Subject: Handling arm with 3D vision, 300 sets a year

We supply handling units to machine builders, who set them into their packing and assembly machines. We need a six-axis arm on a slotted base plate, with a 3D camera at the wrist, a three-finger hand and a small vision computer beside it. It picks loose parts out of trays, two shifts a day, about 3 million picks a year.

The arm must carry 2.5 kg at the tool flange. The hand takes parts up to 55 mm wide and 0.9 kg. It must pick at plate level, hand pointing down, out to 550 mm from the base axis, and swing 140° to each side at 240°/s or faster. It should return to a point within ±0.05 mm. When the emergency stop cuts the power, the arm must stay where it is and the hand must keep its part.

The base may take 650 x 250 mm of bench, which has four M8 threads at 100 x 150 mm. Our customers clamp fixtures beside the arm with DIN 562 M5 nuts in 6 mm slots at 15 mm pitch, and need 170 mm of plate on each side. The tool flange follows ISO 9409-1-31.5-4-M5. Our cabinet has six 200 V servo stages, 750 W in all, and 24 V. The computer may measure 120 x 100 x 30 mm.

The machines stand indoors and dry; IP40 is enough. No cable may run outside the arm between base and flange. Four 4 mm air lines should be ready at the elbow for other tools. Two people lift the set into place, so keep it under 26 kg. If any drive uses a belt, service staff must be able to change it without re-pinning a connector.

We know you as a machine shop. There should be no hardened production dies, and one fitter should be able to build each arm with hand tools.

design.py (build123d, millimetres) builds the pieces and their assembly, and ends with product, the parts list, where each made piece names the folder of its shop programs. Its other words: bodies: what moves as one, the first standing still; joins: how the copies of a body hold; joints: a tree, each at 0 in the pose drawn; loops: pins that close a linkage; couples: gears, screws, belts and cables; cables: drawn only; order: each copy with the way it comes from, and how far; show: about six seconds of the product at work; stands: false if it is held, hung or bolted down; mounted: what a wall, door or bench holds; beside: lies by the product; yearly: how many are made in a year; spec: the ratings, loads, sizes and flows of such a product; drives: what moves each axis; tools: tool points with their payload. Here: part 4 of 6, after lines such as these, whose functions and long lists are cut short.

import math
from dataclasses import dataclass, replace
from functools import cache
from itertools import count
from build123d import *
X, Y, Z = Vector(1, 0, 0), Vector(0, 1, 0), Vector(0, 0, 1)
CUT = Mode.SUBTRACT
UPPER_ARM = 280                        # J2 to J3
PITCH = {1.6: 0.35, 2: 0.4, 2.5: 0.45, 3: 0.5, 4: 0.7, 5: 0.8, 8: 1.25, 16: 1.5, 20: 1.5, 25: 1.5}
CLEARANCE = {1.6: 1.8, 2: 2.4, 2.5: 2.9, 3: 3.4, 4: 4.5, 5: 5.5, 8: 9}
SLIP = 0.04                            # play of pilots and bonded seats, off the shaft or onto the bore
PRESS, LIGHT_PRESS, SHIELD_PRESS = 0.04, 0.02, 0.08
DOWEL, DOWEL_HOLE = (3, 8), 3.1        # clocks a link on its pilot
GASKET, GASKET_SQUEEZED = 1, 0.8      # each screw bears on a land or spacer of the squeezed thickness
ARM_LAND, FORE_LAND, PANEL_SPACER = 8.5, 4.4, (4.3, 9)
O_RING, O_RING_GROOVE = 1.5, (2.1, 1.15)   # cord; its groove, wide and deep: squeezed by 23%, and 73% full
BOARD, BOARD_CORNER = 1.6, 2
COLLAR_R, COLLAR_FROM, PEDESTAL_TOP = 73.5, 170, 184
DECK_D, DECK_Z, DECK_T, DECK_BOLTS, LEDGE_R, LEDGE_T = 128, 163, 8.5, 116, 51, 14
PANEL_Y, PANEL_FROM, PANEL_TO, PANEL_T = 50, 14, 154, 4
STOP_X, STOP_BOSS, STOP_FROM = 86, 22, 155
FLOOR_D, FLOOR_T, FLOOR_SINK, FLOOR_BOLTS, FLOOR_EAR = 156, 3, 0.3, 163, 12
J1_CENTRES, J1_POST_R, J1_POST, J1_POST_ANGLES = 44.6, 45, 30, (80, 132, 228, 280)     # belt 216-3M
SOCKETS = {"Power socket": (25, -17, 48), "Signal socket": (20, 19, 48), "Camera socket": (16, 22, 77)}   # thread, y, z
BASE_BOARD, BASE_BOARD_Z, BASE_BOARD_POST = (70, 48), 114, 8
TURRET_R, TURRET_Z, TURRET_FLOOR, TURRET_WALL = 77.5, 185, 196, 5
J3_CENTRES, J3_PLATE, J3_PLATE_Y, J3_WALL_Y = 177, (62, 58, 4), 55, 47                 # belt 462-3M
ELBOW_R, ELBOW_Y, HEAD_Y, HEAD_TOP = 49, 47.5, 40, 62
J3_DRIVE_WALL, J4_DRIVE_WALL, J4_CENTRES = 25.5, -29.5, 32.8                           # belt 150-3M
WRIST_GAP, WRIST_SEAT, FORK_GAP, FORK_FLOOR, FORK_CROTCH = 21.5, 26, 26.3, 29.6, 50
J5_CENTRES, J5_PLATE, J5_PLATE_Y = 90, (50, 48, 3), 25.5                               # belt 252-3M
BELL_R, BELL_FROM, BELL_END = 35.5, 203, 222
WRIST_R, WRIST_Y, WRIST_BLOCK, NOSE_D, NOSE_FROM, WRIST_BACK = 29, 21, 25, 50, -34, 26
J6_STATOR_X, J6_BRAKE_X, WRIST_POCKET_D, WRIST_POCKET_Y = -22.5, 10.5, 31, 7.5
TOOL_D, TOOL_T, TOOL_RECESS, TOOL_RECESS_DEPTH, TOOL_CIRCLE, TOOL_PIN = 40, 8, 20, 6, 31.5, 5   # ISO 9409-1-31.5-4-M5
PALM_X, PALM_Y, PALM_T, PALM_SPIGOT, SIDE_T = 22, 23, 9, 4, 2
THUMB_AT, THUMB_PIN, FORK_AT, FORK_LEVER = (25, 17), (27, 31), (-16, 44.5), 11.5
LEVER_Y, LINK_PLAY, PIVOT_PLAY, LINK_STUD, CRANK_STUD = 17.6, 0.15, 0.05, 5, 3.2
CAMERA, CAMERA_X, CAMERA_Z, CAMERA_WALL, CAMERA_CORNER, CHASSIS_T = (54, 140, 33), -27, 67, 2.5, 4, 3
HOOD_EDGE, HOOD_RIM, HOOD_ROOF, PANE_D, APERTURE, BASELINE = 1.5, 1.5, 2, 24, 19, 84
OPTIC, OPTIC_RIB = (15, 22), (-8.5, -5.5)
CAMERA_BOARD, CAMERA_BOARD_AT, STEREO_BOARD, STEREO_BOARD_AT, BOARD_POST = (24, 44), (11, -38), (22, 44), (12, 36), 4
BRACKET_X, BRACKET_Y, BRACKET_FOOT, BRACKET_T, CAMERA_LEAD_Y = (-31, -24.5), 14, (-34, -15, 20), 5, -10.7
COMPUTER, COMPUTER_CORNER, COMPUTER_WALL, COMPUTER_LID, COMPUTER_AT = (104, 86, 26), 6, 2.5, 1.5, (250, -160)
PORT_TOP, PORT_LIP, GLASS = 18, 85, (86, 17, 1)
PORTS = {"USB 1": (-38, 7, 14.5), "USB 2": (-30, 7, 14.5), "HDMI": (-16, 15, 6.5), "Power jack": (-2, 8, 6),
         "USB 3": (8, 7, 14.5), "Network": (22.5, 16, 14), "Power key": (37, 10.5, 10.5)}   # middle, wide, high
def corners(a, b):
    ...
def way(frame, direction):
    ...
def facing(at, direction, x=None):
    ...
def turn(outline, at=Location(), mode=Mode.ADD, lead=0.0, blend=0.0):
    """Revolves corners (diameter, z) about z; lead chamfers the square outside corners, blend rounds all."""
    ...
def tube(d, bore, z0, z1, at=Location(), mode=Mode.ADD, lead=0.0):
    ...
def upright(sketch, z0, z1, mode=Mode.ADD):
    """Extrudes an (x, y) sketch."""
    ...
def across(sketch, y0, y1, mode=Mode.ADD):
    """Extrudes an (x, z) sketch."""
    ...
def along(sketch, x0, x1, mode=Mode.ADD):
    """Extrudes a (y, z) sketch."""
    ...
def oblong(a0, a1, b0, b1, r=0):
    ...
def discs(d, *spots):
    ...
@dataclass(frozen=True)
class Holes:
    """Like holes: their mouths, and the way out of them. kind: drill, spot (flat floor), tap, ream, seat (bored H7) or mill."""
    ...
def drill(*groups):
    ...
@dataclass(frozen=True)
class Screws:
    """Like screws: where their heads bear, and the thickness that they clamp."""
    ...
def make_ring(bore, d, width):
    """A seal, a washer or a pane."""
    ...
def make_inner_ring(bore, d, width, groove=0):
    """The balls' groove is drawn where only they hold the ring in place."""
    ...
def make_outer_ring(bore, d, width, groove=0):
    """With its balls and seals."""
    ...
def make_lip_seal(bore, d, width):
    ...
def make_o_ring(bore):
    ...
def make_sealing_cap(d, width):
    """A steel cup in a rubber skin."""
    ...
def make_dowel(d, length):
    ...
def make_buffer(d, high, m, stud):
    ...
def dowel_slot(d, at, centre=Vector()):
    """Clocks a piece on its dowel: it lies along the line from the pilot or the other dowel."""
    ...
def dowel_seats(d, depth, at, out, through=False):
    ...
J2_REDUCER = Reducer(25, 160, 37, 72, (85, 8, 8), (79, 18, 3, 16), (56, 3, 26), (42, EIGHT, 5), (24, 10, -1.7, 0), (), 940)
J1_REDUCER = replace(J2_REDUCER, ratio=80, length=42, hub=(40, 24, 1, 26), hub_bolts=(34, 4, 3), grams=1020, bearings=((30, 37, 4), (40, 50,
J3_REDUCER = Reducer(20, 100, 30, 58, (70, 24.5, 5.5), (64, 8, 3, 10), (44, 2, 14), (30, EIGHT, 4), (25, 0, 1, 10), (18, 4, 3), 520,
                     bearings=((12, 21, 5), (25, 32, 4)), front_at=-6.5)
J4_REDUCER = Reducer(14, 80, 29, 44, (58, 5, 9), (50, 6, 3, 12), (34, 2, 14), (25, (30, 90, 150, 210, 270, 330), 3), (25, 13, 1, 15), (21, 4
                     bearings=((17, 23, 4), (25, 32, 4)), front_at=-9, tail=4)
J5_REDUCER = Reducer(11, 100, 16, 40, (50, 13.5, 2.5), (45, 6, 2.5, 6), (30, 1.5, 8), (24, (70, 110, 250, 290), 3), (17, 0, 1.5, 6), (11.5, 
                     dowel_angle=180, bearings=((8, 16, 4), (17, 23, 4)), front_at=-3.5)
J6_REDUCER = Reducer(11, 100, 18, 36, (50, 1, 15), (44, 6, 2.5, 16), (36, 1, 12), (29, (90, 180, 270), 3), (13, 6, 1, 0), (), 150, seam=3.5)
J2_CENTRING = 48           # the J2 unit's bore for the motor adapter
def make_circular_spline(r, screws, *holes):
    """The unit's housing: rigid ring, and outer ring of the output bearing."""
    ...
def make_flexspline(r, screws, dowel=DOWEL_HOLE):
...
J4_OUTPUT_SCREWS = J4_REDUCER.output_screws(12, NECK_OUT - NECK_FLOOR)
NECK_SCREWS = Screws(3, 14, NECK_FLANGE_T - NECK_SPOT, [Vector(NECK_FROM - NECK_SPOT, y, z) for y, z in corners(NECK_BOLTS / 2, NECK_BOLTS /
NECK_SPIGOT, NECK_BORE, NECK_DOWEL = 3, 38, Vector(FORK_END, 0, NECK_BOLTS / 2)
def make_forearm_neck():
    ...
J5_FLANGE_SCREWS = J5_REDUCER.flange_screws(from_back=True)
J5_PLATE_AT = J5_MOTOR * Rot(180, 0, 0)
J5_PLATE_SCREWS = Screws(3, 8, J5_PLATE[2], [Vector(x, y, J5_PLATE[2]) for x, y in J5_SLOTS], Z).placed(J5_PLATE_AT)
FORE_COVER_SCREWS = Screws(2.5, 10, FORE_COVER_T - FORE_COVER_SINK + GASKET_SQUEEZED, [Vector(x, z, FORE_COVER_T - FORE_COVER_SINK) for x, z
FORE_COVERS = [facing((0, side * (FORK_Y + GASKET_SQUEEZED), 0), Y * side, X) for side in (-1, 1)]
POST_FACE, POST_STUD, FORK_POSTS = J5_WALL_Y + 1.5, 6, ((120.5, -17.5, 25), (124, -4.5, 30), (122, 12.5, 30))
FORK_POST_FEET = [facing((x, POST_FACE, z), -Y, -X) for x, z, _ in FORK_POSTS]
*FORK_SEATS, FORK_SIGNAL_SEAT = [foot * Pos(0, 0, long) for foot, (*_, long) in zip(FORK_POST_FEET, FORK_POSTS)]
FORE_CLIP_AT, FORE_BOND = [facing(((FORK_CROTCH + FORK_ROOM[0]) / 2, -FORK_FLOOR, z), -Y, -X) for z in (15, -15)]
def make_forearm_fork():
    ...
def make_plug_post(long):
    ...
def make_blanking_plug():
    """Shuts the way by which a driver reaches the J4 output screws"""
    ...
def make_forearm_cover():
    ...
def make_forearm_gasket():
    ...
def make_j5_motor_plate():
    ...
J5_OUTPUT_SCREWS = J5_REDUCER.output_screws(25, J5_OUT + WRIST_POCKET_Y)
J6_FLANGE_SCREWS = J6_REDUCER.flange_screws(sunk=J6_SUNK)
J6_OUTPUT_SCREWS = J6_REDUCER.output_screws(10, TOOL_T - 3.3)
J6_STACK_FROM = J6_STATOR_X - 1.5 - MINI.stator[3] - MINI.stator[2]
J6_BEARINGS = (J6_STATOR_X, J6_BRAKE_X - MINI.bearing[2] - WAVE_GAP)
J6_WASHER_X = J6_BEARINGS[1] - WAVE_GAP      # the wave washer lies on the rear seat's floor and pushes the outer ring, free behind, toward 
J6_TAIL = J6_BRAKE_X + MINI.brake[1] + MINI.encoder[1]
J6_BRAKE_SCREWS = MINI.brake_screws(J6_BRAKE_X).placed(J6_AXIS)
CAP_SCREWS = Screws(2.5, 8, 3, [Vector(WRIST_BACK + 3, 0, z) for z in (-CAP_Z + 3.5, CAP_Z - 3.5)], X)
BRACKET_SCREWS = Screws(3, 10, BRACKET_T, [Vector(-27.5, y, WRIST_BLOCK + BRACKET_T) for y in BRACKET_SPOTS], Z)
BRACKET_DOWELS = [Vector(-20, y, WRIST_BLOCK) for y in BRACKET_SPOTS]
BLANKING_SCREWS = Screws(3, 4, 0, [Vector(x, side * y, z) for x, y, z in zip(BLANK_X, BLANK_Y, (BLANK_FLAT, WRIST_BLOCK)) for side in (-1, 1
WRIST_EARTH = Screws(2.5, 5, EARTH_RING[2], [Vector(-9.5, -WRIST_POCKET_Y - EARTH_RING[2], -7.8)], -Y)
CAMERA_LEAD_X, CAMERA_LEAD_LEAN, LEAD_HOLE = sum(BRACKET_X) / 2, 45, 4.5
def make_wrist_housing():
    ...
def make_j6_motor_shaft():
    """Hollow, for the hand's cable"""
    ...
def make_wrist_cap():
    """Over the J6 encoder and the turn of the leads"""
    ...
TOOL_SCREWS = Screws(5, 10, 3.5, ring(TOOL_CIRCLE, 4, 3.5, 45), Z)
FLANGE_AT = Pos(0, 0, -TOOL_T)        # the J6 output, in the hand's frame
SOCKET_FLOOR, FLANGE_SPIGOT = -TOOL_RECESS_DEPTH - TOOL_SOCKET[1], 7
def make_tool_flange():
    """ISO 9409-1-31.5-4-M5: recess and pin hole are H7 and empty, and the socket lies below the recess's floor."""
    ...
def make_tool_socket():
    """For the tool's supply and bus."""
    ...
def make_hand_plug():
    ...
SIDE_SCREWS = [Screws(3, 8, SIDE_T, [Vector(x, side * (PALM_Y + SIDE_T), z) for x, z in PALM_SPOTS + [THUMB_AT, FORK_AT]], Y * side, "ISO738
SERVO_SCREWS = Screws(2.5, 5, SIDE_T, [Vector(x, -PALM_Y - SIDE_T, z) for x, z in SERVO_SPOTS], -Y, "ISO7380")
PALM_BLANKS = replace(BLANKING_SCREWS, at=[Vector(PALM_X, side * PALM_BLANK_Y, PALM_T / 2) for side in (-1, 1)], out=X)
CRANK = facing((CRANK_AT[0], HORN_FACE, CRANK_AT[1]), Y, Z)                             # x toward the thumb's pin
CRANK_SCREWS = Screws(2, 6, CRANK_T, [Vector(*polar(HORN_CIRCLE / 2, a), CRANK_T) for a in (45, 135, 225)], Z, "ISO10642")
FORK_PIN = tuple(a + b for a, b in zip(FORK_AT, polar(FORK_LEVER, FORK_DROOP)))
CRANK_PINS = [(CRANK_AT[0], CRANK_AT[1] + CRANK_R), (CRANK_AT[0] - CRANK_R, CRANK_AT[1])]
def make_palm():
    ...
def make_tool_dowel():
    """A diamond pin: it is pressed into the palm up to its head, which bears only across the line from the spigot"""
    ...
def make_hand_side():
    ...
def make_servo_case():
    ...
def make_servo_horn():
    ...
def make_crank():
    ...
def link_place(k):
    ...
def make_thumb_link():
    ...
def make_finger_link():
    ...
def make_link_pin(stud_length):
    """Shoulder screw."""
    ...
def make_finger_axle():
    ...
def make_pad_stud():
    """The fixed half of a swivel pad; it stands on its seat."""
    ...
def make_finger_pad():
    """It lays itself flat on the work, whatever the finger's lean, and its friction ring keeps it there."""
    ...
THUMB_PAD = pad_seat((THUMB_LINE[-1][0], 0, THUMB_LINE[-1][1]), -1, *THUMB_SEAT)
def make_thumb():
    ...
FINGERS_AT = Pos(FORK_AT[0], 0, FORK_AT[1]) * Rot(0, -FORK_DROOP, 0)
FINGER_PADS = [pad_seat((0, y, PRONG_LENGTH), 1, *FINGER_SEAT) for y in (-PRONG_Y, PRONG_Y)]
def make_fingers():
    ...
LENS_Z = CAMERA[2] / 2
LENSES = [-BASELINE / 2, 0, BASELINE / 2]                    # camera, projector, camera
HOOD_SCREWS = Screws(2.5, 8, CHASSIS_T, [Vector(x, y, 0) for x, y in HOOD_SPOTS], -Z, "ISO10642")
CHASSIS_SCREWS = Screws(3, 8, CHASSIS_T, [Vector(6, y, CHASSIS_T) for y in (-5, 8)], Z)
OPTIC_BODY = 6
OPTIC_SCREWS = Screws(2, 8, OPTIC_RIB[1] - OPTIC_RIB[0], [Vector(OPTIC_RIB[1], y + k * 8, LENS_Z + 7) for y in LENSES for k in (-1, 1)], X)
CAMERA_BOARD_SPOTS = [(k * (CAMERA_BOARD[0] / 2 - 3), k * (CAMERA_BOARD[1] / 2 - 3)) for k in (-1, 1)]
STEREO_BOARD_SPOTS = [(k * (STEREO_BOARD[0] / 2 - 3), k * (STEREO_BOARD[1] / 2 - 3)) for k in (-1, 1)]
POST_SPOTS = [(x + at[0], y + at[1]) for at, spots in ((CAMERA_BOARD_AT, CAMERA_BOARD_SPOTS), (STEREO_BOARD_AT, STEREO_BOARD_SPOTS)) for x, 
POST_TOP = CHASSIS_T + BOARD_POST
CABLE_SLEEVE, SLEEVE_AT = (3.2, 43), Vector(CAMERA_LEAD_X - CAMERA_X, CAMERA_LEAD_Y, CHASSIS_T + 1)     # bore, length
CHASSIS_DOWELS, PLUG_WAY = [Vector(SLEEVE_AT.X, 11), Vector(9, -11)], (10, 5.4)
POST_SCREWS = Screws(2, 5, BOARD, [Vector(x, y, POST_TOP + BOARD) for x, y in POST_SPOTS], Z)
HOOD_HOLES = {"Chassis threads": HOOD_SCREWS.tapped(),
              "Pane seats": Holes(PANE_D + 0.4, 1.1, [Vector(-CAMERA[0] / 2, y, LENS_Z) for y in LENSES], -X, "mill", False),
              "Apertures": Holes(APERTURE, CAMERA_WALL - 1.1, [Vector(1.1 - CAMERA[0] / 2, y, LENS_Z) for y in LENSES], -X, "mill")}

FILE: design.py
CHASSIS_HOLES = {"Hood screws": HOOD_SCREWS.clear(), "Bracket screws": CHASSIS_SCREWS.clear(), "Board threads": POST_SCREWS.tapped(),
                 "Dowel": Holes(DOWEL[0], CHASSIS_T, CHASSIS_DOWELS[:1], -Z, "ream"),
                 "Optic screws": replace(OPTIC_SCREWS, at=[p - X * OPTIC_SCREWS.grip for p in OPTIC_SCREWS.at], out=-X).clear(),
                 "Lead ways": Holes(8, OPTIC_SCREWS.grip, [Vector(OPTIC_RIB[0], y, LENS_Z) for y in LENSES], -X)}


def camera_outline(inset=0):
    return oblong(inset - CAMERA[0] / 2, CAMERA[0] / 2 - inset, inset - CAMERA[1] / 2, CAMERA[1] / 2 - inset, max(CAMERA_CORNER - inset, 3.2))


def cornered(size, wall, boss, r):
    """A pocket that leaves a post in each corner."""
    a, b = size[0] / 2 - wall, size[1] / 2 - wall
    with BuildSketch() as s:
        add(oblong(-a, a, boss - b, b - boss, r))
        add(oblong(boss - a, a - boss, -b, b, r))
    return s.sketch


def hood_pocket():
    return cornered(CAMERA, CAMERA_WALL, 5, 5.2)


STEREO_CHIP, CHIP_PAD, CHIP_PAD_SQUEEZED = (12, 2), 2, 1.6                                               # wide and high
STEREO_CHIP_TOP = POST_TOP + BOARD + STEREO_CHIP[1]
HEAT_BOSS_FROM = STEREO_CHIP_TOP + CHIP_PAD_SQUEEZED


def stereo_chip():
    return oblong(*[side * STEREO_CHIP[0] / 2 for side in (-1, 1, -1, 1)])


def roof_pocket():
    """It leaves a boss on roof and rear wall, which takes the processor's heat through a gap pad"""
    (x, y), half, wall = STEREO_BOARD_AT, STEREO_CHIP[0] / 2, CAMERA[0] / 2 - CAMERA_WALL
    with BuildSketch() as s:
        add(hood_pocket())
        add(oblong(x - half, CAMERA[0], y - half, y + half), mode=CUT)
        fillet([v for v in s.vertices() if abs(v.X - wall) < 1e-6 and abs(abs(v.Y - y) - half) < 1e-6], 5.2)
    return s.sketch


def make_camera_gap_pad():
    with BuildPart() as p:
        upright(stereo_chip(), 0, CHIP_PAD)
    return p.part


def make_camera_hood():
    with BuildPart() as p:
        upright(camera_outline(), 0, CAMERA[2])
        fillet(p.edges().group_by(Axis.Z)[-1], HOOD_EDGE)
        upright(camera_outline(HOOD_RIM), 0, CHASSIS_T, CUT)
        upright(hood_pocket(), 0, HEAT_BOSS_FROM, CUT)
        upright(roof_pocket(), HEAT_BOSS_FROM, CAMERA[2] - HOOD_ROOF, CUT)
        drill(*HOOD_HOLES.values())
    return p.part


def chassis_levels():
    """Plate, board posts and the rib for the optics: each outline with its height."""
    reach = BASELINE / 2 + OPTIC[1] / 2 + 1
    return [(camera_outline(HOOD_RIM + 0.2), CHASSIS_T), (discs(5, *POST_SPOTS), POST_TOP), (oblong(*OPTIC_RIB, -reach, reach), LENS_Z + OPTIC[1] / 2)]


def chassis_slots():
    """For the second dowel, and for the lead's plug to pass."""
    front = BRACKET_X[0] - CAMERA_X
    return dowel_slot(DOWEL[0], *CHASSIS_DOWELS[::-1]) + oblong(front, front + PLUG_WAY[0], CAMERA_LEAD_Y - PLUG_WAY[1] / 2, CAMERA_LEAD_Y + PLUG_WAY[1] / 2, 1.6)


def make_camera_chassis():
    """The optical bench"""
    with BuildPart() as p:
        for sketch, high in chassis_levels():
            upright(sketch, 0, high)
        upright(chassis_slots(), 0, CHASSIS_T, CUT)
        drill(*CHASSIS_HOLES.values())
    return p.part


OPTIC_THREADS = replace(OPTIC_SCREWS, at=OPTIC_SCREWS.at[2:4]).tapped(OPTIC_BODY)


@cache
def make_optic(lens):
    """A board camera or the pattern projector"""
    with BuildPart() as p:
        along(oblong(-OPTIC[1] / 2, OPTIC[1] / 2, LENS_Z - OPTIC[1] / 2, LENS_Z + OPTIC[1] / 2, 2), OPTIC_RIB[0] - OPTIC_BODY, OPTIC_RIB[0])
        turn([(0, 0), (lens, 0), (lens, OPTIC[0]), (lens - 3, OPTIC[0]), (lens - 6, OPTIC[0] - 1.5), (0, OPTIC[0] - 1)], facing((OPTIC_RIB[0], 0, LENS_Z), -X))
        drill(OPTIC_THREADS)
    return p.part


def make_cable_sleeve():
    """Lines the camera lead's way through chassis and bracket"""
    bore, length = CABLE_SLEEVE
    with BuildPart() as p:
        tube(LEAD_HOLE + PRESS, bore, -length, 0)
    return p.part


def make_camera_supply_board():
    return circuit_board(CAMERA_BOARD, CAMERA_BOARD_SPOTS, 2.2)


def make_stereo_board():
    with BuildPart() as p:
        add(circuit_board(STEREO_BOARD, STEREO_BOARD_SPOTS, 2.2))
        upright(stereo_chip(), BOARD, BOARD + STEREO_CHIP[1])
        for y in (-12, 12):
            upright(oblong(-3, 3, y - 2.5, y + 2.5), BOARD, BOARD + 4)
    return p.part


BRACKET_HOLES = {"Wrist screws": replace(BRACKET_SCREWS, at=[p - Z * BRACKET_T for p in BRACKET_SCREWS.at], out=-Z).clear(),
                 "Wrist dowel": Holes(DOWEL[0], BRACKET_T, BRACKET_DOWELS[:1], -Z, "ream"),
                 "Camera threads": CHASSIS_SCREWS.placed(Pos(CAMERA_X, 0, CAMERA_Z)).tapped(BRACKET_T),
                 "Camera dowels": dowel_seats(DOWEL[0], BRACKET_T + 1, CHASSIS_DOWELS, Z).placed(Pos(CAMERA_X, 0, CAMERA_Z)),
                 "Cable way": Holes(LEAD_HOLE, CAMERA_Z - WRIST_BLOCK, [Vector(CAMERA_LEAD_X, CAMERA_LEAD_Y, CAMERA_Z)], Z)}


def bracket_side():
    (front, back), (toe, heel, _), foot, head = BRACKET_X, BRACKET_FOOT, WRIST_BLOCK + BRACKET_T, CAMERA_Z - BRACKET_T
    with BuildSketch() as s:
        Polygon((front, WRIST_BLOCK), (heel - 1, WRIST_BLOCK), (heel - 1, foot), (back, foot), (back, head), (heel, head), (heel, CAMERA_Z), (front, CAMERA_Z), align=None)
        fillet(s.vertices().filter_by(lambda v: v.X == back), 2.6)
    return s.sketch


def bracket_foot():
    return oblong(BRACKET_X[0], BRACKET_FOOT[1] - 1, WRIST_BLOCK, WRIST_BLOCK + BRACKET_T)


def make_camera_bracket():
    with BuildPart() as p:
        across(bracket_side(), -BRACKET_Y, BRACKET_Y)
        across(bracket_foot(), -BRACKET_FOOT[2], BRACKET_FOOT[2])
        upright(dowel_slot(DOWEL[0], *BRACKET_DOWELS[::-1]), WRIST_BLOCK, WRIST_BLOCK + BRACKET_T, CUT)
        drill(*BRACKET_HOLES.values())
    return p.part


# ================================================================ vision computer
CASE_TOP, PORT_WALL, CASE_SINK = COMPUTER[2] - COMPUTER_LID, -COMPUTER[1] / 2, 2.7
BOARD_TOP, CHIP_TOP, CASE_FLOOR, LID_EDGE, NOTCH_DEPTH = PORT_TOP + BOARD, PORT_TOP + BOARD + 3, 2, 0.6, COMPUTER_WALL + 1
CASE_SPOTS = corners(COMPUTER[0] / 2 - 5.5, COMPUTER[1] / 2 - 5.5)
CASE_SCREWS = Screws(2.5, 20, PORT_TOP + BOARD - CASE_SINK, [Vector(x, y, CASE_SINK) for x, y in CASE_SPOTS], -Z)
CASE_HOLES = {"Lid screws": replace(CASE_SCREWS, grip=PORT_TOP - CASE_SINK).clear(CASE_SINK)}
COMPUTER_LID_HOLES = {"Case threads": CASE_SCREWS.tapped()}


def computer_outline(inset=0):
    return oblong(inset - COMPUTER[0] / 2, COMPUTER[0] / 2 - inset, inset - COMPUTER[1] / 2, COMPUTER[1] / 2 - inset, COMPUTER_CORNER - inset)


def port_notches():
    with BuildSketch() as s:
        for x, wide, high in PORTS.values():
            add(oblong(x - wide / 2 - 0.2, x + wide / 2 + 0.2, PORT_TOP - high - 0.2, PORT_TOP + 2, 1.1))
        add(oblong(-PORT_LIP / 2, PORT_LIP / 2, PORT_TOP, COMPUTER[2] + 2, 1.1))
    return s.sketch


def glass_outline(grow=0):
    with BuildSketch() as s:
        with Locations((0, COMPUTER[2] / 2 - 0.5)):
            SlotOverall(GLASS[0] + 2 * grow, GLASS[1] + 2 * grow)
    return s.sketch


def case_pocket():
    return cornered(COMPUTER, COMPUTER_WALL, 6.5, 3.2)


def make_computer_case():
    with BuildPart() as p:
        upright(computer_outline(), 0, CASE_TOP)
        upright(computer_outline(COMPUTER_WALL), PORT_TOP, CASE_TOP, CUT)
        upright(case_pocket(), CASE_FLOOR, CASE_TOP, CUT)
        across(port_notches(), PORT_WALL, PORT_WALL + NOTCH_DEPTH, CUT)
        across(glass_outline(0.2), -PORT_WALL - GLASS[2] - 0.1, -PORT_WALL, CUT)
        drill(*CASE_HOLES.values())
    return p.part


def lid_posts():
    """With the lip over the ports."""
    return discs(5.4, *CASE_SPOTS) + oblong(0.2 - PORT_LIP / 2, PORT_LIP / 2 - 0.2, PORT_WALL, PORT_WALL + 2)


def chip():
    return oblong(-10, 10, -5, 15)


def heat_pad():
    return oblong(-12, 12, -7, 17, 3)


def make_computer_lid():
    """It carries the processor's heat away."""
    with BuildPart() as p:
        upright(computer_outline(), CASE_TOP, COMPUTER[2])
        chamfer(p.edges().group_by(Axis.Z)[-1], LID_EDGE)
        upright(lid_posts(), BOARD_TOP, CASE_TOP)
        upright(heat_pad(), CHIP_TOP + GASKET_SQUEEZED, CASE_TOP)
        drill(*COMPUTER_LID_HOLES.values())
    return p.part


def make_computer_board():
    with BuildPart() as p:
        upright(computer_outline(COMPUTER_WALL + 0.3), PORT_TOP, PORT_TOP + BOARD)
        upright(chip(), BOARD_TOP, CHIP_TOP)
        upright(discs(CLEARANCE[2.5], *CASE_SPOTS), PORT_TOP, PORT_TOP + BOARD, CUT)
    return p.part


def make_thermal_pad():
    """Squeezed between processor and lid"""
    with BuildPart() as p:
        upright(chip(), 0, GASKET)
    return p.part


def make_computer_ports():
    """The sockets and the power key, which hang under the board."""
    with BuildPart() as p:
        across(oblong(PORTS["USB 1"][0], PORTS["Power key"][0], PORT_TOP - 2, PORT_TOP), PORT_WALL + 12, PORT_WALL + 16)
        for name, (x, wide, high) in PORTS.items():
            z = PORT_TOP - high / 2
            across(oblong(x - wide / 2, x + wide / 2, PORT_TOP - high, PORT_TOP, 1), PORT_WALL + 0.2, PORT_WALL + 15)
            if name == "Power jack":
                across(discs(4.2, (x, z)) - discs(1.3, (x, z)), PORT_WALL, PORT_WALL + 9, CUT)
            elif name == "Network":
                across(oblong(x - 5.9, x + 5.9, z - 4.5, z + 2.5) + oblong(x - 2.5, x + 2.5, z, z + 5.2), PORT_WALL, PORT_WALL + 12, CUT)
            elif name != "Power key":
                tongue = oblong(x, x + 1.8, z - 5.5, z + 5.5) if high > wide else oblong(x - 5.5, x + 5.5, z - 0.6, z + 0.6)
                across(oblong(x - wide / 2 + 0.7, x + wide / 2 - 0.7, z - high / 2 + 0.7, z + high / 2 - 0.7) - tongue, PORT_WALL, PORT_WALL + 9, CUT)
    return p.part


def make_computer_window():
    with BuildPart() as p:
        across(glass_outline(), -PORT_WALL - GLASS[2] - 0.1, -PORT_WALL - 0.1)
    return p.part


# ================================================================ assembly
LARGE_MOTORS = [BASE * J1_MOTOR, BASE * J2_MOTOR, UPPER * J3_MOTOR]
SMALL_MOTORS = [ELBOW * J4_MOTOR, FORE * J5_MOTOR]
J1, J2, J3, J4, J5, J6 = BASE * J1_AT, BASE * J2_AT, UPPER * J3_AT, ELBOW * J4_AT, FORE * J5_AT, WRIST * J6_AT
J2_OUTPUT, J3_OUTPUT, J5_OUTPUT = UPPER * J2_HUB_AT, ELBOW * J3_OUTPUT_AT, WRIST * J5_AT
J6_MOTOR = WRIST * J6_AXIS
TRUNNIONS = [UPPER * J2_TRUNNION_AT, UPPER * J3_TRUNNION_AT, FORE * J5_TRUNNION_AT]
PANEL = BASE * PANEL_AT
MOTOR_FRAMES = [(frame, LARGE) for frame in LARGE_MOTORS] + [(frame, SMALL) for frame in SMALL_MOTORS]
OUTPUTS = [(J1, J1_REDUCER), (J3_OUTPUT, J3_REDUCER), (J4, J4_REDUCER), (J5_OUTPUT, J5_REDUCER)]
PADS = [HAND * THUMB_PAD] + [HAND * FINGERS_AT * pad for pad in FINGER_PADS]
J2_PIN_AT = BASE * facing(J2_STOP, Y)
# The cradles of the plugs. Each motor's is behind the cover nearest to it; the others part the harness in the pedestal, at the elbow and in the forearm
MOTOR_SEATS = [BASE * BASE_SEATS[0], BASE * TURRET_SEAT, UPPER * ARM_SEAT, ELBOW * DOOR_INNER_SEAT, *[FORE * at for at in FORK_SEATS]]
HARNESS_SEATS = [BASE * at for at in BASE_SEATS[1:]] + [ELBOW * at for at in DOOR_SEATS]
SIGNAL_SEATS = [BASE * BASE_SIGNAL_SEAT, ELBOW * DOOR_SIGNAL_SEAT, FORE * FORK_SIGNAL_SEAT]
BONDS = [BASE * TURRET_BOND, UPPER * ARM_BOND, ELBOW * ELBOW_BOND, FORE * FORE_BOND]


def up(z):
    return Pos(0, 0, z)


def stacked(frames, z, piece):
    return [frame * up(z) * piece for frame in frames]


def front_caps(frames, m, stack_from):
    return [frame * up(stack_from) * Rot(180, 0, 0) * make_winding_cap(m) for frame in frames]


def large_bearings():
    return [frame * up(z) for frame in LARGE_MOTORS for z in (LARGE.front_bearing, LARGE.shield_from)]


def small_bearings():
    return [frame * up(z) for frame in SMALL_MOTORS for z in (SMALL.front_bearing, SMALL.shield_from)] + [J6_MOTOR * up(z) for z in J6_BEARINGS]


def wave_washer(m):
    return make_ring(m.bearing[1] - 0.3 * (m.bearing[1] - m.bearing[0]), m.bearing[1] - 0.2, WAVE_GAP)


def input_ring(unit, r, end, make):
    """A ring of the input shaft's front (0) or rear (1) bearing."""
    return unit * up(-r.length if end else r.front_at - r.bearings[0][2]) * make(*r.bearings[end])


def sleeve(pin, d, length):
    return make_ring(pin[0] - 0.3, d, length)


def trunnion_bearing(k, t):
    return TRUNNIONS[k] * up(-t.pilot[1] - RUNNING_GAP - t.bearing[2])


def belt_place(unit, r, wheel, motor):
    at = unit * on_hub(r) * up(wheel.belt_from)
    out = way(at, Z)
    toward = motor.position - at.position
    return facing(at.position, out, toward - out * toward.dot(out))


if __name__ == "__main__":
    arm_cover, arm_gasket, fore_cover, fore_gasket, hand_side = make_upper_arm_cover(), make_upper_arm_gasket(), make_forearm_cover(), make_forearm_gasket(), make_hand_side()
    large_pulley, small_pulley, axle, plug, post = make_large_motor_pulley(), make_small_motor_pulley(), make_finger_axle(), make_plug(*MOTOR_PLUG), make_motor_post()
    dowel, grommet, pad_stud, pad = make_dowel(*DOWEL), make_lead_grommet(), make_pad_stud(), make_finger_pad()
    assembly = Compound(children=[
        Pos(0, 0, 0) * make_slotted_plate(),  # Slotted plate-1
        BASE * make_pedestal(),  # Pedestal-1
        *FOOT_SCREWS.fitted(BASE),  # Foot bolt
        BASE * up(FLOOR_SINK) * make_pedestal_floor(),  # Pedestal floor-1
        *FLOOR_SCREWS.fitted(BASE),  # Floor screw
        *[BASE * Pos(p) * up(-7) * make_dowel(4, 12) for p in FOOT_PINS],  # Foot dowel
        BASE * make_j1_deck(),  # J1 deck-1
        *DECK_SCREWS.fitted(BASE),  # Deck screw
        BASE * up(PEDESTAL_TOP - J1_SEAL[2] - 0.5) * make_lip_seal(*J1_SEAL),  # J1 lip seal-1
        BASE * Pos(STOP_X, 0, PEDESTAL_TOP - STOP_PIN_DEPTH) * make_dowel(*STOP_PIN),  # J1 stop pin-1
        BASE * Pos(STOP_X, 0, PEDESTAL_TOP) * sleeve(STOP_PIN, *STOP_SLEEVE),  # J1 stop buffer-1
        PANEL * up(-GASKET_SQUEEZED / 2 - GASKET / 2) * make_panel_gasket(),  # Panel gasket-1
        *[PANEL * Pos(y, z, -GASKET_SQUEEZED) * make_ring(*PANEL_SPACER, GASKET_SQUEEZED) for y, z in PANEL_SPOTS],  # Panel spacer
        PANEL * make_connector_panel(),  # Connector panel-1
        *PANEL_SCREWS.fitted(BASE),  # Panel screw
        PANEL * Pos(*SOCKETS["Power socket"][1:], PANEL_T) * make_socket(SOCKETS["Power socket"][0]),  # Power socket-1
        PANEL * Pos(*SOCKETS["Power socket"][1:]) * make_socket_nut(SOCKETS["Power socket"][0]),  # Power socket nut-1
        PANEL * Pos(*SOCKETS["Signal socket"][1:], PANEL_T) * make_socket(SOCKETS["Signal socket"][0]),  # Signal socket-1
        PANEL * Pos(*SOCKETS["Signal socket"][1:]) * make_socket_nut(SOCKETS["Signal socket"][0]),  # Signal socket nut-1
        PANEL * Pos(*SOCKETS["Camera socket"][1:], PANEL_T) * make_socket(SOCKETS["Camera socket"][0]),  # Camera socket-1
        PANEL * Pos(*SOCKETS["Camera socket"][1:]) * make_socket_nut(SOCKETS["Camera socket"][0]),  # Camera socket nut-1
        *[PANEL * Pos(p) * make_air_fitting() for p in AIR_INLETS],  # Air fitting
        *[ELBOW * DOOR_AT * Pos(p) * make_air_fitting() for p in AIR_OUTLETS],  # Air fitting
        *EARTH_SCREW.fitted(PANEL) + DECK_EARTH.fitted(BASE),  # Earth screw
        *[frame * Pos(s.at[0]) * make_ring(4.3, 10, s.grip) for frame, s in ((PANEL, EARTH_SCREW), (BASE, DECK_EARTH))],  # Earth ring terminal
        *[PANEL * Pos(x, y + BASE_BOARD_Z, 0) * make_board_post() for x, y in BASE_BOARD_SPOTS],  # Board post
        BASE * BASE_BOARD_AT * make_backup_board(),  # Encoder backup board-1
        *BASE_BOARD_SCREWS.fitted(BASE * BASE_BOARD_AT),  # Backup board screw

        # Plugs and earthing
        *stacked(MOTOR_SEATS, CRADLE_FLOOR, plug),  # Motor plug
        *stacked(HARNESS_SEATS, CRADLE_FLOOR, plug),  # Harness power plug
        *stacked(SIGNAL_SEATS[:2], CRADLE_FLOOR, make_plug(*SIGNAL_PLUG)),  # Harness signal plug
        SIGNAL_SEATS[2] * up(CRADLE_FLOOR) * make_plug(*SIGNAL_PLUG),  # Wrist signal plug-1
        *stacked(MOTOR_SEATS + HARNESS_SEATS, 0, make_cradle(*MOTOR_PLUG)),  # Narrow cradle
        *stacked(SIGNAL_SEATS, 0, make_cradle(*SIGNAL_PLUG)),  # Wide cradle
        *CRADLE_SCREW.fitted(*MOTOR_SEATS, *HARNESS_SEATS, *SIGNAL_SEATS),  # Cradle screw
        FORE * FORK_POST_FEET[0] * make_plug_post(FORK_POSTS[0][2]),  # Short cradle post-1
        *[FORE * foot * make_plug_post(FORK_POSTS[1][2]) for foot in FORK_POST_FEET[1:]],  # Long cradle post
        BASE * EARTH_BAR_AT * make_earth_bar(),  # Earth bar-1
        *EARTH_BAR_SCREWS.fitted(BASE * EARTH_BAR_AT),  # Earth bar screw
        *[frame * up(k * BOND_RING[2]) * make_ring(*BOND_RING) for frame in BONDS for k in range(2)],  # Bond terminal
        *BOND_SCREW.fitted(*BONDS),  # Bond screw

        # Servo motors
        *stacked(LARGE_MOTORS, 0, make_large_motor_housing()),  # Large motor housing
        *stacked(LARGE_MOTORS, 0, make_large_end_shield()),  # Large end shield
        *stacked(LARGE_MOTORS, 0, make_large_motor_shaft()),  # Large motor shaft
        *stacked(LARGE_MOTORS, LARGE.stack_from, make_stator(LARGE)),  # Large stator
        *front_caps(LARGE_MOTORS, LARGE, LARGE.stack_from),  # Large front winding cap
        *stacked(LARGE_MOTORS, LARGE.stack_to, make_winding_cap(LARGE, "x")),  # Large rear winding cap
        *stacked(LARGE_MOTORS, LARGE.stack_from, make_rotor(LARGE)),  # Large rotor
        *stacked(large_bearings(), 0, make_outer_ring(*LARGE.bearing)),  # Large motor bearing outer ring
        *stacked(large_bearings(), 0, make_inner_ring(*LARGE.bearing)),  # Large motor bearing inner ring
        *stacked(LARGE_MOTORS, LARGE.rim, wave_washer(LARGE)),  # Large wave washer
        *stacked(LARGE_MOTORS, LARGE.back, make_brake_body(LARGE)),  # Large brake body
        *stacked(LARGE_MOTORS, LARGE.back, make_brake_disc(LARGE)),  # Large brake disc
        *stacked(LARGE_MOTORS, LARGE.back + LARGE.brake[1], make_encoder_head(LARGE)),  # Large encoder head
        *stacked(LARGE_MOTORS, LARGE.back + LARGE.brake[1], make_encoder_ring(LARGE)),  # Large encoder ring
        *LARGE.brake_screws().fitted(*LARGE_MOTORS),  # Large brake screw
        *LARGE_MOUNT.fitted(LARGE_MOTORS[0]) + J2_MOUNT.fitted(LARGE_MOTORS[1]) + LARGE_MOUNT.fitted(LARGE_MOTORS[2]),  # Large motor screw
        *stacked(SMALL_MOTORS, 0, make_small_motor_housing()),  # Small motor housing
        *stacked(SMALL_MOTORS, 0, make_small_end_shield()),  # Small end shield
        *stacked(SMALL_MOTORS, 0, make_small_motor_shaft()),  # Small motor shaft
        *stacked(SMALL_MOTORS, SMALL.stack_from, make_stator(SMALL)),  # Small stator
        *front_caps(SMALL_MOTORS, SMALL, SMALL.stack_from),  # Small front winding cap
        *stacked(SMALL_MOTORS, SMALL.stack_to, make_winding_cap(SMALL, "x")),  # Small rear winding cap
        *stacked(SMALL_MOTORS, SMALL.stack_from, make_rotor(SMALL)),  # Small rotor
        *stacked(small_bearings(), 0, make_outer_ring(*SMALL.bearing)),  # Small motor bearing outer ring
        *stacked(small_bearings(), 0, make_inner_ring(*SMALL.bearing)),  # Small motor bearing inner ring
        *stacked(SMALL_MOTORS, SMALL.rim, wave_washer(SMALL)),  # Small wave washer
        *stacked([J6_MOTOR], J6_WASHER_X, wave_washer(SMALL)),  # Small wave washer
        *stacked(SMALL_MOTORS, SMALL.back, make_brake_body(SMALL)),  # Small brake body
        *stacked(SMALL_MOTORS, SMALL.back, make_brake_disc(SMALL)),  # Small brake disc
        *stacked(SMALL_MOTORS, SMALL.back + SMALL.brake[1], make_encoder_head(SMALL)),  # Small encoder head
        *stacked(SMALL_MOTORS, SMALL.back + SMALL.brake[1], make_encoder_ring(SMALL)),  # Small encoder ring
        *SMALL.brake_screws().fitted(*SMALL_MOTORS),  # Small brake screw
        *SMALL_MOUNT.fitted(*SMALL_MOTORS),  # Small motor screw
        *[frame * facing((m.d / 2, 0, m.lead_at), X) * grommet for frame, m in MOTOR_FRAMES],  # Motor lead grommet
        *[frame * facing(m.earth_screw().at[0], -X) * make_ring(*EARTH_RING) for frame, m in MOTOR_FRAMES],  # Motor earth terminal
        *[screw for frame, m in MOTOR_FRAMES for screw in m.earth_screw().fitted(frame)],  # Motor earth screw
        LARGE_MOTORS[0] * on_shaft(LARGE) * turned_round(LARGE_PULLEY) * large_pulley,  # Large motor pulley-1
        LARGE_MOTORS[2] * on_shaft(LARGE) * large_pulley,  # Large motor pulley-2
        *LARGE_PULLEY.screws.fitted(*[frame * on_shaft(LARGE) for frame in LARGE_MOTORS[::2]]),  # Large pulley set screw
        SMALL_MOTORS[0] * on_shaft(SMALL) * turned_round(SMALL_PULLEY) * small_pulley,  # Small motor pulley-1
        SMALL_MOTORS[1] * on_shaft(SMALL) * small_pulley,  # Small motor pulley-2
        *SMALL_PULLEY.screws.fitted(*[frame * on_shaft(SMALL) for frame in SMALL_MOTORS]),  # Small pulley set screw
        *[frame * Pos(r.dowel) * up(-DOWEL[1] / 2) * dowel for frame, r in OUTPUTS],  # Output dowel

        # J1 and the turret
        J1 * make_circular_spline(J1_REDUCER, J1_FLANGE_SCREWS),  # J1 circular spline-1
        J1 * make_flexspline(J1_REDUCER, J1_OUTPUT_SCREWS),  # J1 flexspline-1
        J1 * make_input_shaft(J1_REDUCER, J1_HUB_SCREWS),  # J1 wave generator-1
        input_ring(J1, J1_REDUCER, 0, make_outer_ring),  # J1 front input bearing outer ring-1
        input_ring(J1, J1_REDUCER, 0, make_inner_ring),  # J1 front input bearing inner ring-1
        input_ring(J1, J1_REDUCER, 1, make_outer_ring),  # J1 rear input bearing outer ring-1
        input_ring(J1, J1_REDUCER, 1, make_inner_ring),  # J1 rear input bearing inner ring-1
        *J1_FLANGE_SCREWS.fitted(J1),  # J1 flange screw
        *J1_OUTPUT_SCREWS.fitted(J1),  # J1 output screw
        J1 * on_hub(J1_REDUCER) * make_j1_pulley(),  # J1 pulley-1
        *J1_HUB_SCREWS.fitted(J1),  # J1 pulley screw
        belt_place(J1, J1_REDUCER, J1_PULLEY, LARGE_MOTORS[0]) * make_belt(J1_PULLEY, LARGE_PULLEY, J1_CENTRES),  # J1 belt-1
        *[BASE * Pos(p) * post for p in J1_POSTS],  # Motor post

        BASE * up(DECK_Z - J1_POST - J1_PLATE_T) * make_j1_motor_plate(),  # J1 motor plate-1
        *J1_PLATE_SCREWS.fitted(BASE),  # J1 plate screw
        BASE * up(TURRET_FLOOR) * make_j1_cable_tube(),  # J1 cable tube-1
        BASE * up(TURRET_FLOOR + CUP_FLOOR) * make_grommet("J1"),  # J1 cable grommet-1
        BASE * make_turret(),  # Turret-1
        BASE * make_turret_lid(),  # Turret lid-1
        *LID_SCREWS.fitted(BASE),  # Turret lid screw
        *[BASE * Pos(p) * make_buffer(*J2_BUFFER) for p in J2_BUFFERS],  # J2 stop buffer
        J2_PIN_AT * up(-STOP_PIN_DEPTH) * make_dowel(*STOP_PIN),  # J2 stop pin-1
        J2_PIN_AT * sleeve(STOP_PIN, *STOP_SLEEVE),  # J2 stop sleeve-1

        # J2 and the upper arm
        J2 * make_circular_spline(J2_REDUCER, J2_FLANGE_SCREWS, J2_ADAPTER_SCREWS.tapped()),  # J2 circular spline-1
        J2_OUTPUT * make_flexspline(J2_REDUCER, J2_OUTPUT_SCREWS, DOWEL[0] + SLIP),  # J2 flexspline-1
        J2 * make_wave_generator(J2_REDUCER, LARGE.shaft[2], J2_END_SCREW),  # J2 wave generator-1
        *J2_END_SCREW.fitted(J2),  # J2 shaft end screw
        *J2_FLANGE_SCREWS.fitted(J2),  # J2 flange screw
        *J2_OUTPUT_SCREWS.fitted(J2_OUTPUT),  # J2 output screw
        LARGE_MOTORS[1] * Rot(180, 0, 0) * make_j2_motor_adapter(),  # J2 motor adapter-1
        *J2_ADAPTER_SCREWS.fitted(J2),  # J2 adapter screw
        J2 * up(O_RING / 2 - J2_REDUCER.length - O_RING_GROOVE[1]) * make_o_ring(J2_CENTRING),  # J2 adapter O-ring-1
        LARGE_MOTORS[1] * up(-J2_MOUNT.grip) * make_lip_seal(*SHAFT_SEAL),  # J2 shaft seal-1
        J2_OUTPUT * make_j2_drive_hub(),  # J2 drive hub-1
        J2_OUTPUT * up(HUB_GROOVE_AT) * make_o_ring(HUB_O_RING),  # J2 hub O-ring-1
        J2_OUTPUT * up(J2_OUTPUT_SCREWS.grip) * Rot(180, 0, 0) * make_sealing_cap(*HUB_CAP),  # J2 hub cap-1
        J2_OUTPUT * Pos(J2_REDUCER.dowel) * up(J2_OUTPUT_SCREWS.grip - HUB_DOWEL[1]) * make_dowel(*HUB_DOWEL),  # Hub dowel-1
        LARGE_MOTORS[1] * make_j2_harness_guide(),  # J2 harness guide-1
        *J2_GUIDE_SCREW.fitted(LARGE_MOTORS[1]),  # J2 guide screw
        LARGE_MOTORS[1] * Rot(0, 0, J2_TIE_ANGLE) * make_harness_tie(),  # Harness tie-1
        UPPER * ARM_CLIP_AT * make_clip(ARM_CLIP),  # Upper arm harness clip-1
        *ARM_CLIP.screws.fitted(UPPER * ARM_CLIP_AT),  # Upper arm clip screw
        TRUNNIONS[0] * make_j2_trunnion(),  # J2 trunnion-1
        *J2_TRUNNION.screws.fitted(TRUNNIONS[0]),  # J2 trunnion screw
        trunnion_bearing(0, J2_TRUNNION) * make_outer_ring(*J2_TRUNNION.bearing, BALL_GROOVE),  # J2 bearing outer ring-1
        trunnion_bearing(0, J2_TRUNNION) * make_inner_ring(*J2_TRUNNION.bearing, BALL_GROOVE),  # J2 bearing inner ring-1
        UPPER * make_upper_arm(),  # Upper arm-1
        *[UPPER * at * up(-GASKET_SQUEEZED / 2 - GASKET / 2) * arm_gasket for at in ARM_COVERS],  # Upper arm gasket
        *[UPPER * at * arm_cover for at in ARM_COVERS],  # Upper arm cover
        *ARM_COVER_SCREWS.fitted(*[UPPER * at for at in ARM_COVERS]),  # Upper cover screw

        # J3 and the elbow
        J3 * make_circular_spline(J3_REDUCER, J3_FLANGE_SCREWS),  # J3 circular spline-1
        J3_OUTPUT * make_flexspline(J3_REDUCER, J3_OUTPUT_SCREWS),  # J3 flexspline-1
        J3 * make_input_shaft(J3_REDUCER, J3_HUB_SCREWS),  # J3 wave generator-1
        input_ring(J3, J3_REDUCER, 0, make_outer_ring),  # J3 front input bearing outer ring-1
        input_ring(J3, J3_REDUCER, 0, make_inner_ring),  # J3 front input bearing inner ring-1
        input_ring(J3, J3_REDUCER, 1, make_outer_ring),  # J3 rear input bearing outer ring-1
        input_ring(J3, J3_REDUCER, 1, make_inner_ring),  # J3 rear input bearing inner ring-1
        *J3_FLANGE_SCREWS.fitted(J3),  # J3 flange screw
        *J3_OUTPUT_SCREWS.fitted(J3_OUTPUT),  # J3 output screw
        J3 * on_hub(J3_REDUCER) * make_j3_pulley(),  # J3 pulley-1
        *J3_HUB_SCREWS.fitted(J3),  # J3 pulley screw
        belt_place(J3, J3_REDUCER, J3_PULLEY, LARGE_MOTORS[2]) * make_belt(J3_PULLEY, LARGE_PULLEY, J3_CENTRES),  # J3 belt-1
        UPPER * J3_PLATE_AT * make_j3_motor_plate(),  # J3 motor plate-1
        *J3_PLATE_SCREWS.fitted(UPPER),  # J3 plate screw
        TRUNNIONS[1] * make_j3_trunnion(),  # J3 trunnion-1
        TRUNNIONS[1] * up(J3_TRUNNION.flange[1] - GROMMETS["J3"][2]) * make_grommet("J3"),  # J3 cable grommet-1
        *J3_TRUNNION.screws.fitted(TRUNNIONS[1]),  # J3 trunnion screw
        trunnion_bearing(1, J3_TRUNNION) * make_outer_ring(*J3_TRUNNION.bearing, BALL_GROOVE),  # J3 bearing outer ring-1
        trunnion_bearing(1, J3_TRUNNION) * make_inner_ring(*J3_TRUNNION.bearing, BALL_GROOVE),  # J3 bearing inner ring-1
        ELBOW * facing((0, ELBOW_Y - J3_SEAL[2], 0), Y) * make_lip_seal(*J3_SEAL),  # J3 lip seal-1
        UPPER * Pos(J3_STOP.at[0], J3_STOP.depth - 1 - ELBOW_Y, UPPER_ARM + J3_STOP.at[1]) * ACROSS * make_dowel(*J3_STOP.pin),  # J3 stop pin-1
        *[ELBOW * at * make_ring(0, *J3_STOP.buffer) for at in J3_STOP.buffers(-ELBOW_Y)],  # J3 stop buffer
        ELBOW * make_elbow(),  # Elbow housing-1
        ELBOW * DOOR_AT * make_elbow_door(),  # Elbow door-1
        *DOOR_SCREWS.fitted(ELBOW),  # Door screw
        ELBOW * DOOR_AT * make_door_grommet(),  # Door grommet-1
        ELBOW * make_elbow_cover(),  # Elbow cover-1
        *PLUG_COVER_SCREWS.fitted(ELBOW),  # Elbow cover screw

        # J4 and the forearm
        ELBOW * FACE_AT * make_j4_face_plate(),  # J4 face plate-1
        *FACE_SCREWS.fitted(ELBOW * FACE_AT),  # Face plate screw
        J4 * make_circular_spline(J4_REDUCER, J4_FLANGE_SCREWS, Holes(J4_STOP_PIN[0], J4_REDUCER.flange[2], [J4_STOP], Z)),  # J4 circular spline-1
        J4 * make_flexspline(J4_REDUCER, J4_OUTPUT_SCREWS),  # J4 flexspline-1
        J4 * make_input_shaft(J4_REDUCER, J4_HUB_SCREWS),  # J4 wave generator-1
        input_ring(J4, J4_REDUCER, 0, make_outer_ring),  # J4 front input bearing outer ring-1
        input_ring(J4, J4_REDUCER, 0, make_inner_ring),  # J4 front input bearing inner ring-1
        input_ring(J4, J4_REDUCER, 1, make_outer_ring),  # J4 rear input bearing outer ring-1
        input_ring(J4, J4_REDUCER, 1, make_inner_ring),  # J4 rear input bearing inner ring-1
        *J4_FLANGE_SCREWS.fitted(J4),  # J4 flange screw
        *J4_OUTPUT_SCREWS.fitted(J4),  # J4 output screw
        J4 * Pos(J4_STOP) * up(-J4_REDUCER.flange[2]) * make_dowel(*J4_STOP_PIN),  # J4 stop pin-1
        J4 * Pos(J4_STOP) * sleeve(J4_STOP_PIN, *J4_STOP_SLEEVE),  # J4 stop sleeve-1
        J4 * on_hub(J4_REDUCER) * make_j4_pulley(),  # J4 pulley-1
        *J4_HUB_SCREWS.fitted(J4),  # J4 pulley screw
        belt_place(J4, J4_REDUCER, J4_PULLEY, SMALL_MOTORS[0]) * make_belt(J4_PULLEY, SMALL_PULLEY, J4_CENTRES),  # J4 belt-1
        ELBOW * J4_PLATE_AT * make_j4_motor_plate(),  # J4 motor plate-1
        *J4_PLATE_SCREWS.fitted(ELBOW * J4_PLATE_AT),  # J4 plate screw
        J4 * up(J4_OUTPUT_SCREWS.grip) * make_j4_cable_tube(),  # J4 cable tube-1
        J4 * up(J4_OUTPUT_SCREWS.grip + CUP_FLOOR) * make_grommet("J4"),  # J4 cable grommet-1
        FORE * facing((BELL_END - J4_SEAL[2], 0, 0), X) * make_lip_seal(*J4_SEAL),  # J4 lip seal-1
        FORE * make_forearm_neck(),  # Forearm neck-1
        *NECK_SCREWS.fitted(FORE),  # Neck screw
        FORE * make_forearm_fork(),  # Forearm fork-1
        FORE * facing(NECK_DOWEL, X) * up(-DOWEL[1] / 2) * dowel,  # Neck dowel-1
        FORE * facing((FORK_CROTCH - 0.5, 0, 0), -X) * make_blanking_plug(),  # Blanking plug-1
        FORE * FORE_CLIP_AT * make_clip(FORE_CLIP),  # Forearm harness clip-1
        *FORE_CLIP.screws.fitted(FORE * FORE_CLIP_AT),  # Forearm clip screw
        *[FORE * at * up(-GASKET_SQUEEZED / 2 - GASKET / 2) * fore_gasket for at in FORE_COVERS],  # Forearm gasket
        *[FORE * at * fore_cover for at in FORE_COVERS],  # Forearm cover
        *FORE_COVER_SCREWS.fitted(*[FORE * at for at in FORE_COVERS]),  # Forearm cover screw

        # J5 and the wrist
        J5 * make_circular_spline(J5_REDUCER, J5_FLANGE_SCREWS),  # J5 circular spline-1
        J5_OUTPUT * make_flexspline(J5_REDUCER, J5_OUTPUT_SCREWS),  # J5 flexspline-1
        J5 * make_input_shaft(J5_REDUCER, J5_HUB_SCREWS),  # J5 wave generator-1
        input_ring(J5, J5_REDUCER, 0, make_outer_ring),  # J5 front input bearing outer ring-1
        input_ring(J5, J5_REDUCER, 0, make_inner_ring),  # J5 front input bearing inner ring-1
        input_ring(J5, J5_REDUCER, 1, make_outer_ring),  # J5 rear input bearing outer ring-1
        input_ring(J5, J5_REDUCER, 1, make_inner_ring),  # J5 rear input bearing inner ring-1
        *J5_FLANGE_SCREWS.fitted(J5),  # J5 flange screw
        *J5_OUTPUT_SCREWS.fitted(J5_OUTPUT),  # J5 output screw
        J5 * on_hub(J5_REDUCER) * make_j5_pulley(),  # J5 pulley-1
        *J5_HUB_SCREWS.fitted(J5),  # J5 pulley screw
        belt_place(J5, J5_REDUCER, J5_PULLEY, SMALL_MOTORS[1]) * make_belt(J5_PULLEY, SMALL_PULLEY, J5_CENTRES),  # J5 belt-1
        FORE * J5_PLATE_AT * make_j5_motor_plate(),  # J5 motor plate-1
        *J5_PLATE_SCREWS.fitted(FORE),  # J5 plate screw
        TRUNNIONS[2] * make_j5_trunnion(),  # J5 trunnion-1
        WRIST * J5_GUIDE_AT * make_j5_harness_guide(),  # J5 harness guide-1
        *J5_GUIDE_SCREWS.fitted(WRIST * J5_GUIDE_AT),  # J5 guide screw
        WRIST * J5_GUIDE_AT * up(J5_GRIP_AT) * make_grommet("J5"),  # J5 cable grommet-1
        *J5_TRUNNION.screws.fitted(TRUNNIONS[2]),  # J5 trunnion screw
        trunnion_bearing(2, J5_TRUNNION) * make_outer_ring(*J5_TRUNNION.bearing, BALL_GROOVE),  # J5 bearing outer ring-1
        trunnion_bearing(2, J5_TRUNNION) * make_inner_ring(*J5_TRUNNION.bearing, BALL_GROOVE),  # J5 bearing inner ring-1
        WRIST * facing((0, WRIST_Y - J5_SEAL[2], 0), Y) * make_lip_seal(*J5_SEAL),  # J5 lip seal-1
        FORE * Pos(J5_STOP.at[0], -WRIST_SEAT, J5_STOP.at[1]) * facing((0, 0, 0), Y) * make_dowel(*J5_STOP.pin),  # J5 stop pin-1
        *[WRIST * at * make_ring(0, *J5_STOP.buffer) for at in J5_STOP.buffers(-WRIST_Y)],  # J5 stop buffer
        WRIST * make_wrist_housing(),  # Wrist housing-1
        WRIST * make_wrist_cap(),  # Wrist cap-1
        *CAP_SCREWS.fitted(WRIST),  # Wrist cap screw
        *BLANKING_SCREWS.fitted(WRIST),  # Accessory screw
        WRIST * facing(WRIST_EARTH.at[0], Y) * make_ring(*EARTH_RING),  # Wrist earth terminal-1
        *WRIST_EARTH.fitted(WRIST),  # Wrist earth screw

        # J6 and the tool flange
        J6_MOTOR * make_j6_motor_shaft(),  # J6 motor shaft-1
        J6_MOTOR * up(J6_STACK_FROM) * make_stator(MINI),  # J6 stator-1
        *front_caps([J6_MOTOR], MINI, J6_STACK_FROM),  # J6 front winding cap
        J6_MOTOR * up(J6_STACK_FROM + MINI.stator[2]) * make_winding_cap(MINI, "z"),  # J6 rear winding cap-1
        J6_MOTOR * up(J6_STACK_FROM) * make_rotor(MINI),  # J6 rotor-1
        J6_MOTOR * up(J6_BRAKE_X) * make_brake_body(MINI),  # J6 brake body-1
        J6_MOTOR * up(J6_BRAKE_X) * make_brake_disc(MINI),  # J6 brake disc-1
        J6_MOTOR * up(J6_BRAKE_X + MINI.brake[1]) * make_encoder_head(MINI),  # J6 encoder head-1
        J6_MOTOR * up(J6_BRAKE_X + MINI.brake[1]) * make_encoder_ring(MINI),  # J6 encoder ring-1
        *J6_BRAKE_SCREWS.fitted(WRIST),  # J6 brake screw
        J6 * make_circular_spline(J6_REDUCER, J6_FLANGE_SCREWS),  # J6 circular spline-1
        HAND * FLANGE_AT * make_flexspline(J6_REDUCER, J6_OUTPUT_SCREWS, dowel=0),  # J6 flexspline-1
        J6 * Rot(0, 0, -90) * make_wave_generator(J6_REDUCER, MINI.shaft[2]),  # J6 wave generator-1
        *J6_FLANGE_SCREWS.fitted(J6),  # J6 flange screw
        *J6_OUTPUT_SCREWS.fitted(HAND * FLANGE_AT),  # J6 output screw
        HAND * make_tool_flange(),  # Tool flange-1
        HAND * up(SOCKET_FLOOR) * make_j6_cable_tube(),  # J6 cable tube-1
        J6_MOTOR * up(J6_TAIL) * make_j6_tube_bush(),  # J6 tube bush-1
        HAND * up(SOCKET_FLOOR) * make_tool_socket(),  # Tool socket-1

        # Hand
        HAND * make_palm(),  # Palm-1
        *TOOL_SCREWS.fitted(HAND),  # Palm screw
        *PALM_BLANKS.fitted(HAND),  # Palm accessory screw
        HAND * Pos(TOOL_CIRCLE / 2, 0, 0) * make_tool_dowel(),  # Tool dowel-1
        HAND * up(-TOOL_RECESS_DEPTH) * make_hand_plug(),  # Hand plug-1
        *[HAND * facing((0, y, 0), -Y, X) * hand_side for y in (-PALM_Y, PALM_Y + SIDE_T)],  # Hand side
        *[screw for side in SIDE_SCREWS for screw in side.fitted(HAND)],  # Hand side screw
        HAND * make_servo_case(),  # Grip servo case-1
        HAND * CRANK * make_servo_horn(),  # Grip servo horn-1
        *SERVO_SCREWS.fitted(HAND),  # Servo screw
        HAND * CRANK * make_crank(),  # Crank-1
        *CRANK_SCREWS.fitted(HAND * CRANK),  # Crank screw
        HAND * link_place(0) * make_thumb_link(),  # Thumb link-1
        HAND * link_place(1) * make_finger_link(),  # Finger link-1
        *[HAND * facing((x, LEVER_Y, z), Y) * make_link_pin(CRANK_STUD) for x, z in CRANK_PINS],  # Crank pin
        *[HAND * facing((x, LEVER_Y, z), Y) * make_link_pin(LINK_STUD) for x, z in (THUMB_PIN, FORK_PIN)],  # Link pin
        *[HAND * facing((x, 0, z), Y) * axle for x, z in (THUMB_AT, FORK_AT)],  # Finger axle
        HAND * make_thumb(),  # Thumb finger-1
        HAND * FINGERS_AT * make_fingers(),  # Forked finger-1
        *stacked(PADS, 0, pad_stud),  # Pad stud
        *stacked(PADS, 0, pad),  # Finger pad

        # Camera
        WRIST * make_camera_bracket(),  # Camera bracket-1
        *BRACKET_SCREWS.fitted(WRIST),  # Bracket screw
        *[WRIST * Pos(p) * up(-DOWEL[1] / 2) * dowel for p in BRACKET_DOWELS],  # Bracket dowel
        *[EYE * Pos(p) * up(-BRACKET_T) * dowel for p in CHASSIS_DOWELS],  # Camera dowel
        EYE * make_camera_chassis(),  # Camera chassis-1
        *CHASSIS_SCREWS.fitted(EYE),  # Chassis screw
        EYE * Pos(SLEEVE_AT) * make_cable_sleeve(),  # Camera cable grommet-1
        *[EYE * Pos(0, y, 0) * make_optic(14) for y in LENSES[::2]],  # Camera module
        EYE * make_optic(17),  # Pattern projector-1
        *OPTIC_SCREWS.fitted(EYE),  # Optic screw
        EYE * Pos(*CAMERA_BOARD_AT, POST_TOP) * make_camera_supply_board(),  # Camera supply board-1
        EYE * Pos(*STEREO_BOARD_AT, POST_TOP) * make_stereo_board(),  # Stereo processor board-1
        EYE * Pos(*STEREO_BOARD_AT, STEREO_CHIP_TOP) * make_camera_gap_pad(),  # Camera gap pad-1
        *POST_SCREWS.fitted(EYE),  # Camera board screw
        EYE * make_camera_hood(),  # Camera hood-1
        *HOOD_SCREWS.fitted(EYE),  # Hood screw
        *[EYE * facing((1 - CAMERA[0] / 2, y, LENS_Z), -X) * make_ring(0, PANE_D, 1) for y in LENSES[::2]],  # Lens window
        EYE * facing((1 - CAMERA[0] / 2, 0, LENS_Z), -X) * make_ring(0, PANE_D, 1),  # Projector window-1

        # Vision computer
        DESK * make_computer_case(),  # Computer case-1
        DESK * make_computer_lid(),  # Computer lid-1
        DESK * make_computer_board(),  # Computer board-1
        DESK * up(CHIP_TOP) * make_thermal_pad(),  # Thermal pad-1
        DESK * make_computer_ports(),  # Computer ports-1
        DESK * make_computer_window(),  # Computer window-1
        *CASE_SCREWS.fitted(DESK),  # Computer screw
    ])


# ================================================================ product
def made(material, finish, *names):
    return {name: {"folder": name.lower().replace(" ", "_"), "material": material, "finish": finish} for name in names}


def bought(what, material, grams, finish=None, *threads):
    return {"bought": what, "material": material, "finish": finish or material, "grams": grams, **({"threads": sum(threads, [])} if threads else {})}


def stud(d, z0, z1):
    return [{"male": True, "d": d, "pitch": PITCH[d], "from": [0, 0, z0], "to": [0, 0, z1]}]


def socket_thread(d, z0, z1):
    return Holes(d, abs(z1 - z0), [Vector(0, 0, z0)], Z * math.copysign(1, z0 - z1)).threads()


def input_rings(axis, *ends, kinds=("outer", "inner")):
    return [f"{axis} {end} input bearing {kind} ring" for end in ends or ("front", "rear") for kind in kinds]


def reducer_pieces(axis, r, output, hub=None, back=None):
    tapped = lambda screws: [screws.tapped().threads()] if screws else []
    shares = [share * 0.0046 * (d ** 2 - bore ** 2) * width for bore, d, width in r.bearings for share in (0.65, 0.35)]
    rings, rest = {name: bought(r.bought, "steel", round(grams, 1)) for name, grams in zip(input_rings(axis), shares)}, r.grams - sum(shares)
    return {f"{axis} circular spline": bought(r.bought, "steel", round(0.54 * rest), None, *tapped(back)),
            f"{axis} flexspline": bought(r.bought, "steel", round(0.24 * rest), None, *tapped(output)),
            f"{axis} wave generator": bought(r.bought, "steel", round(0.22 * rest), None, *tapped(hub)), **rings}


WINDING_CAPS = ("front winding cap", "rear winding cap")
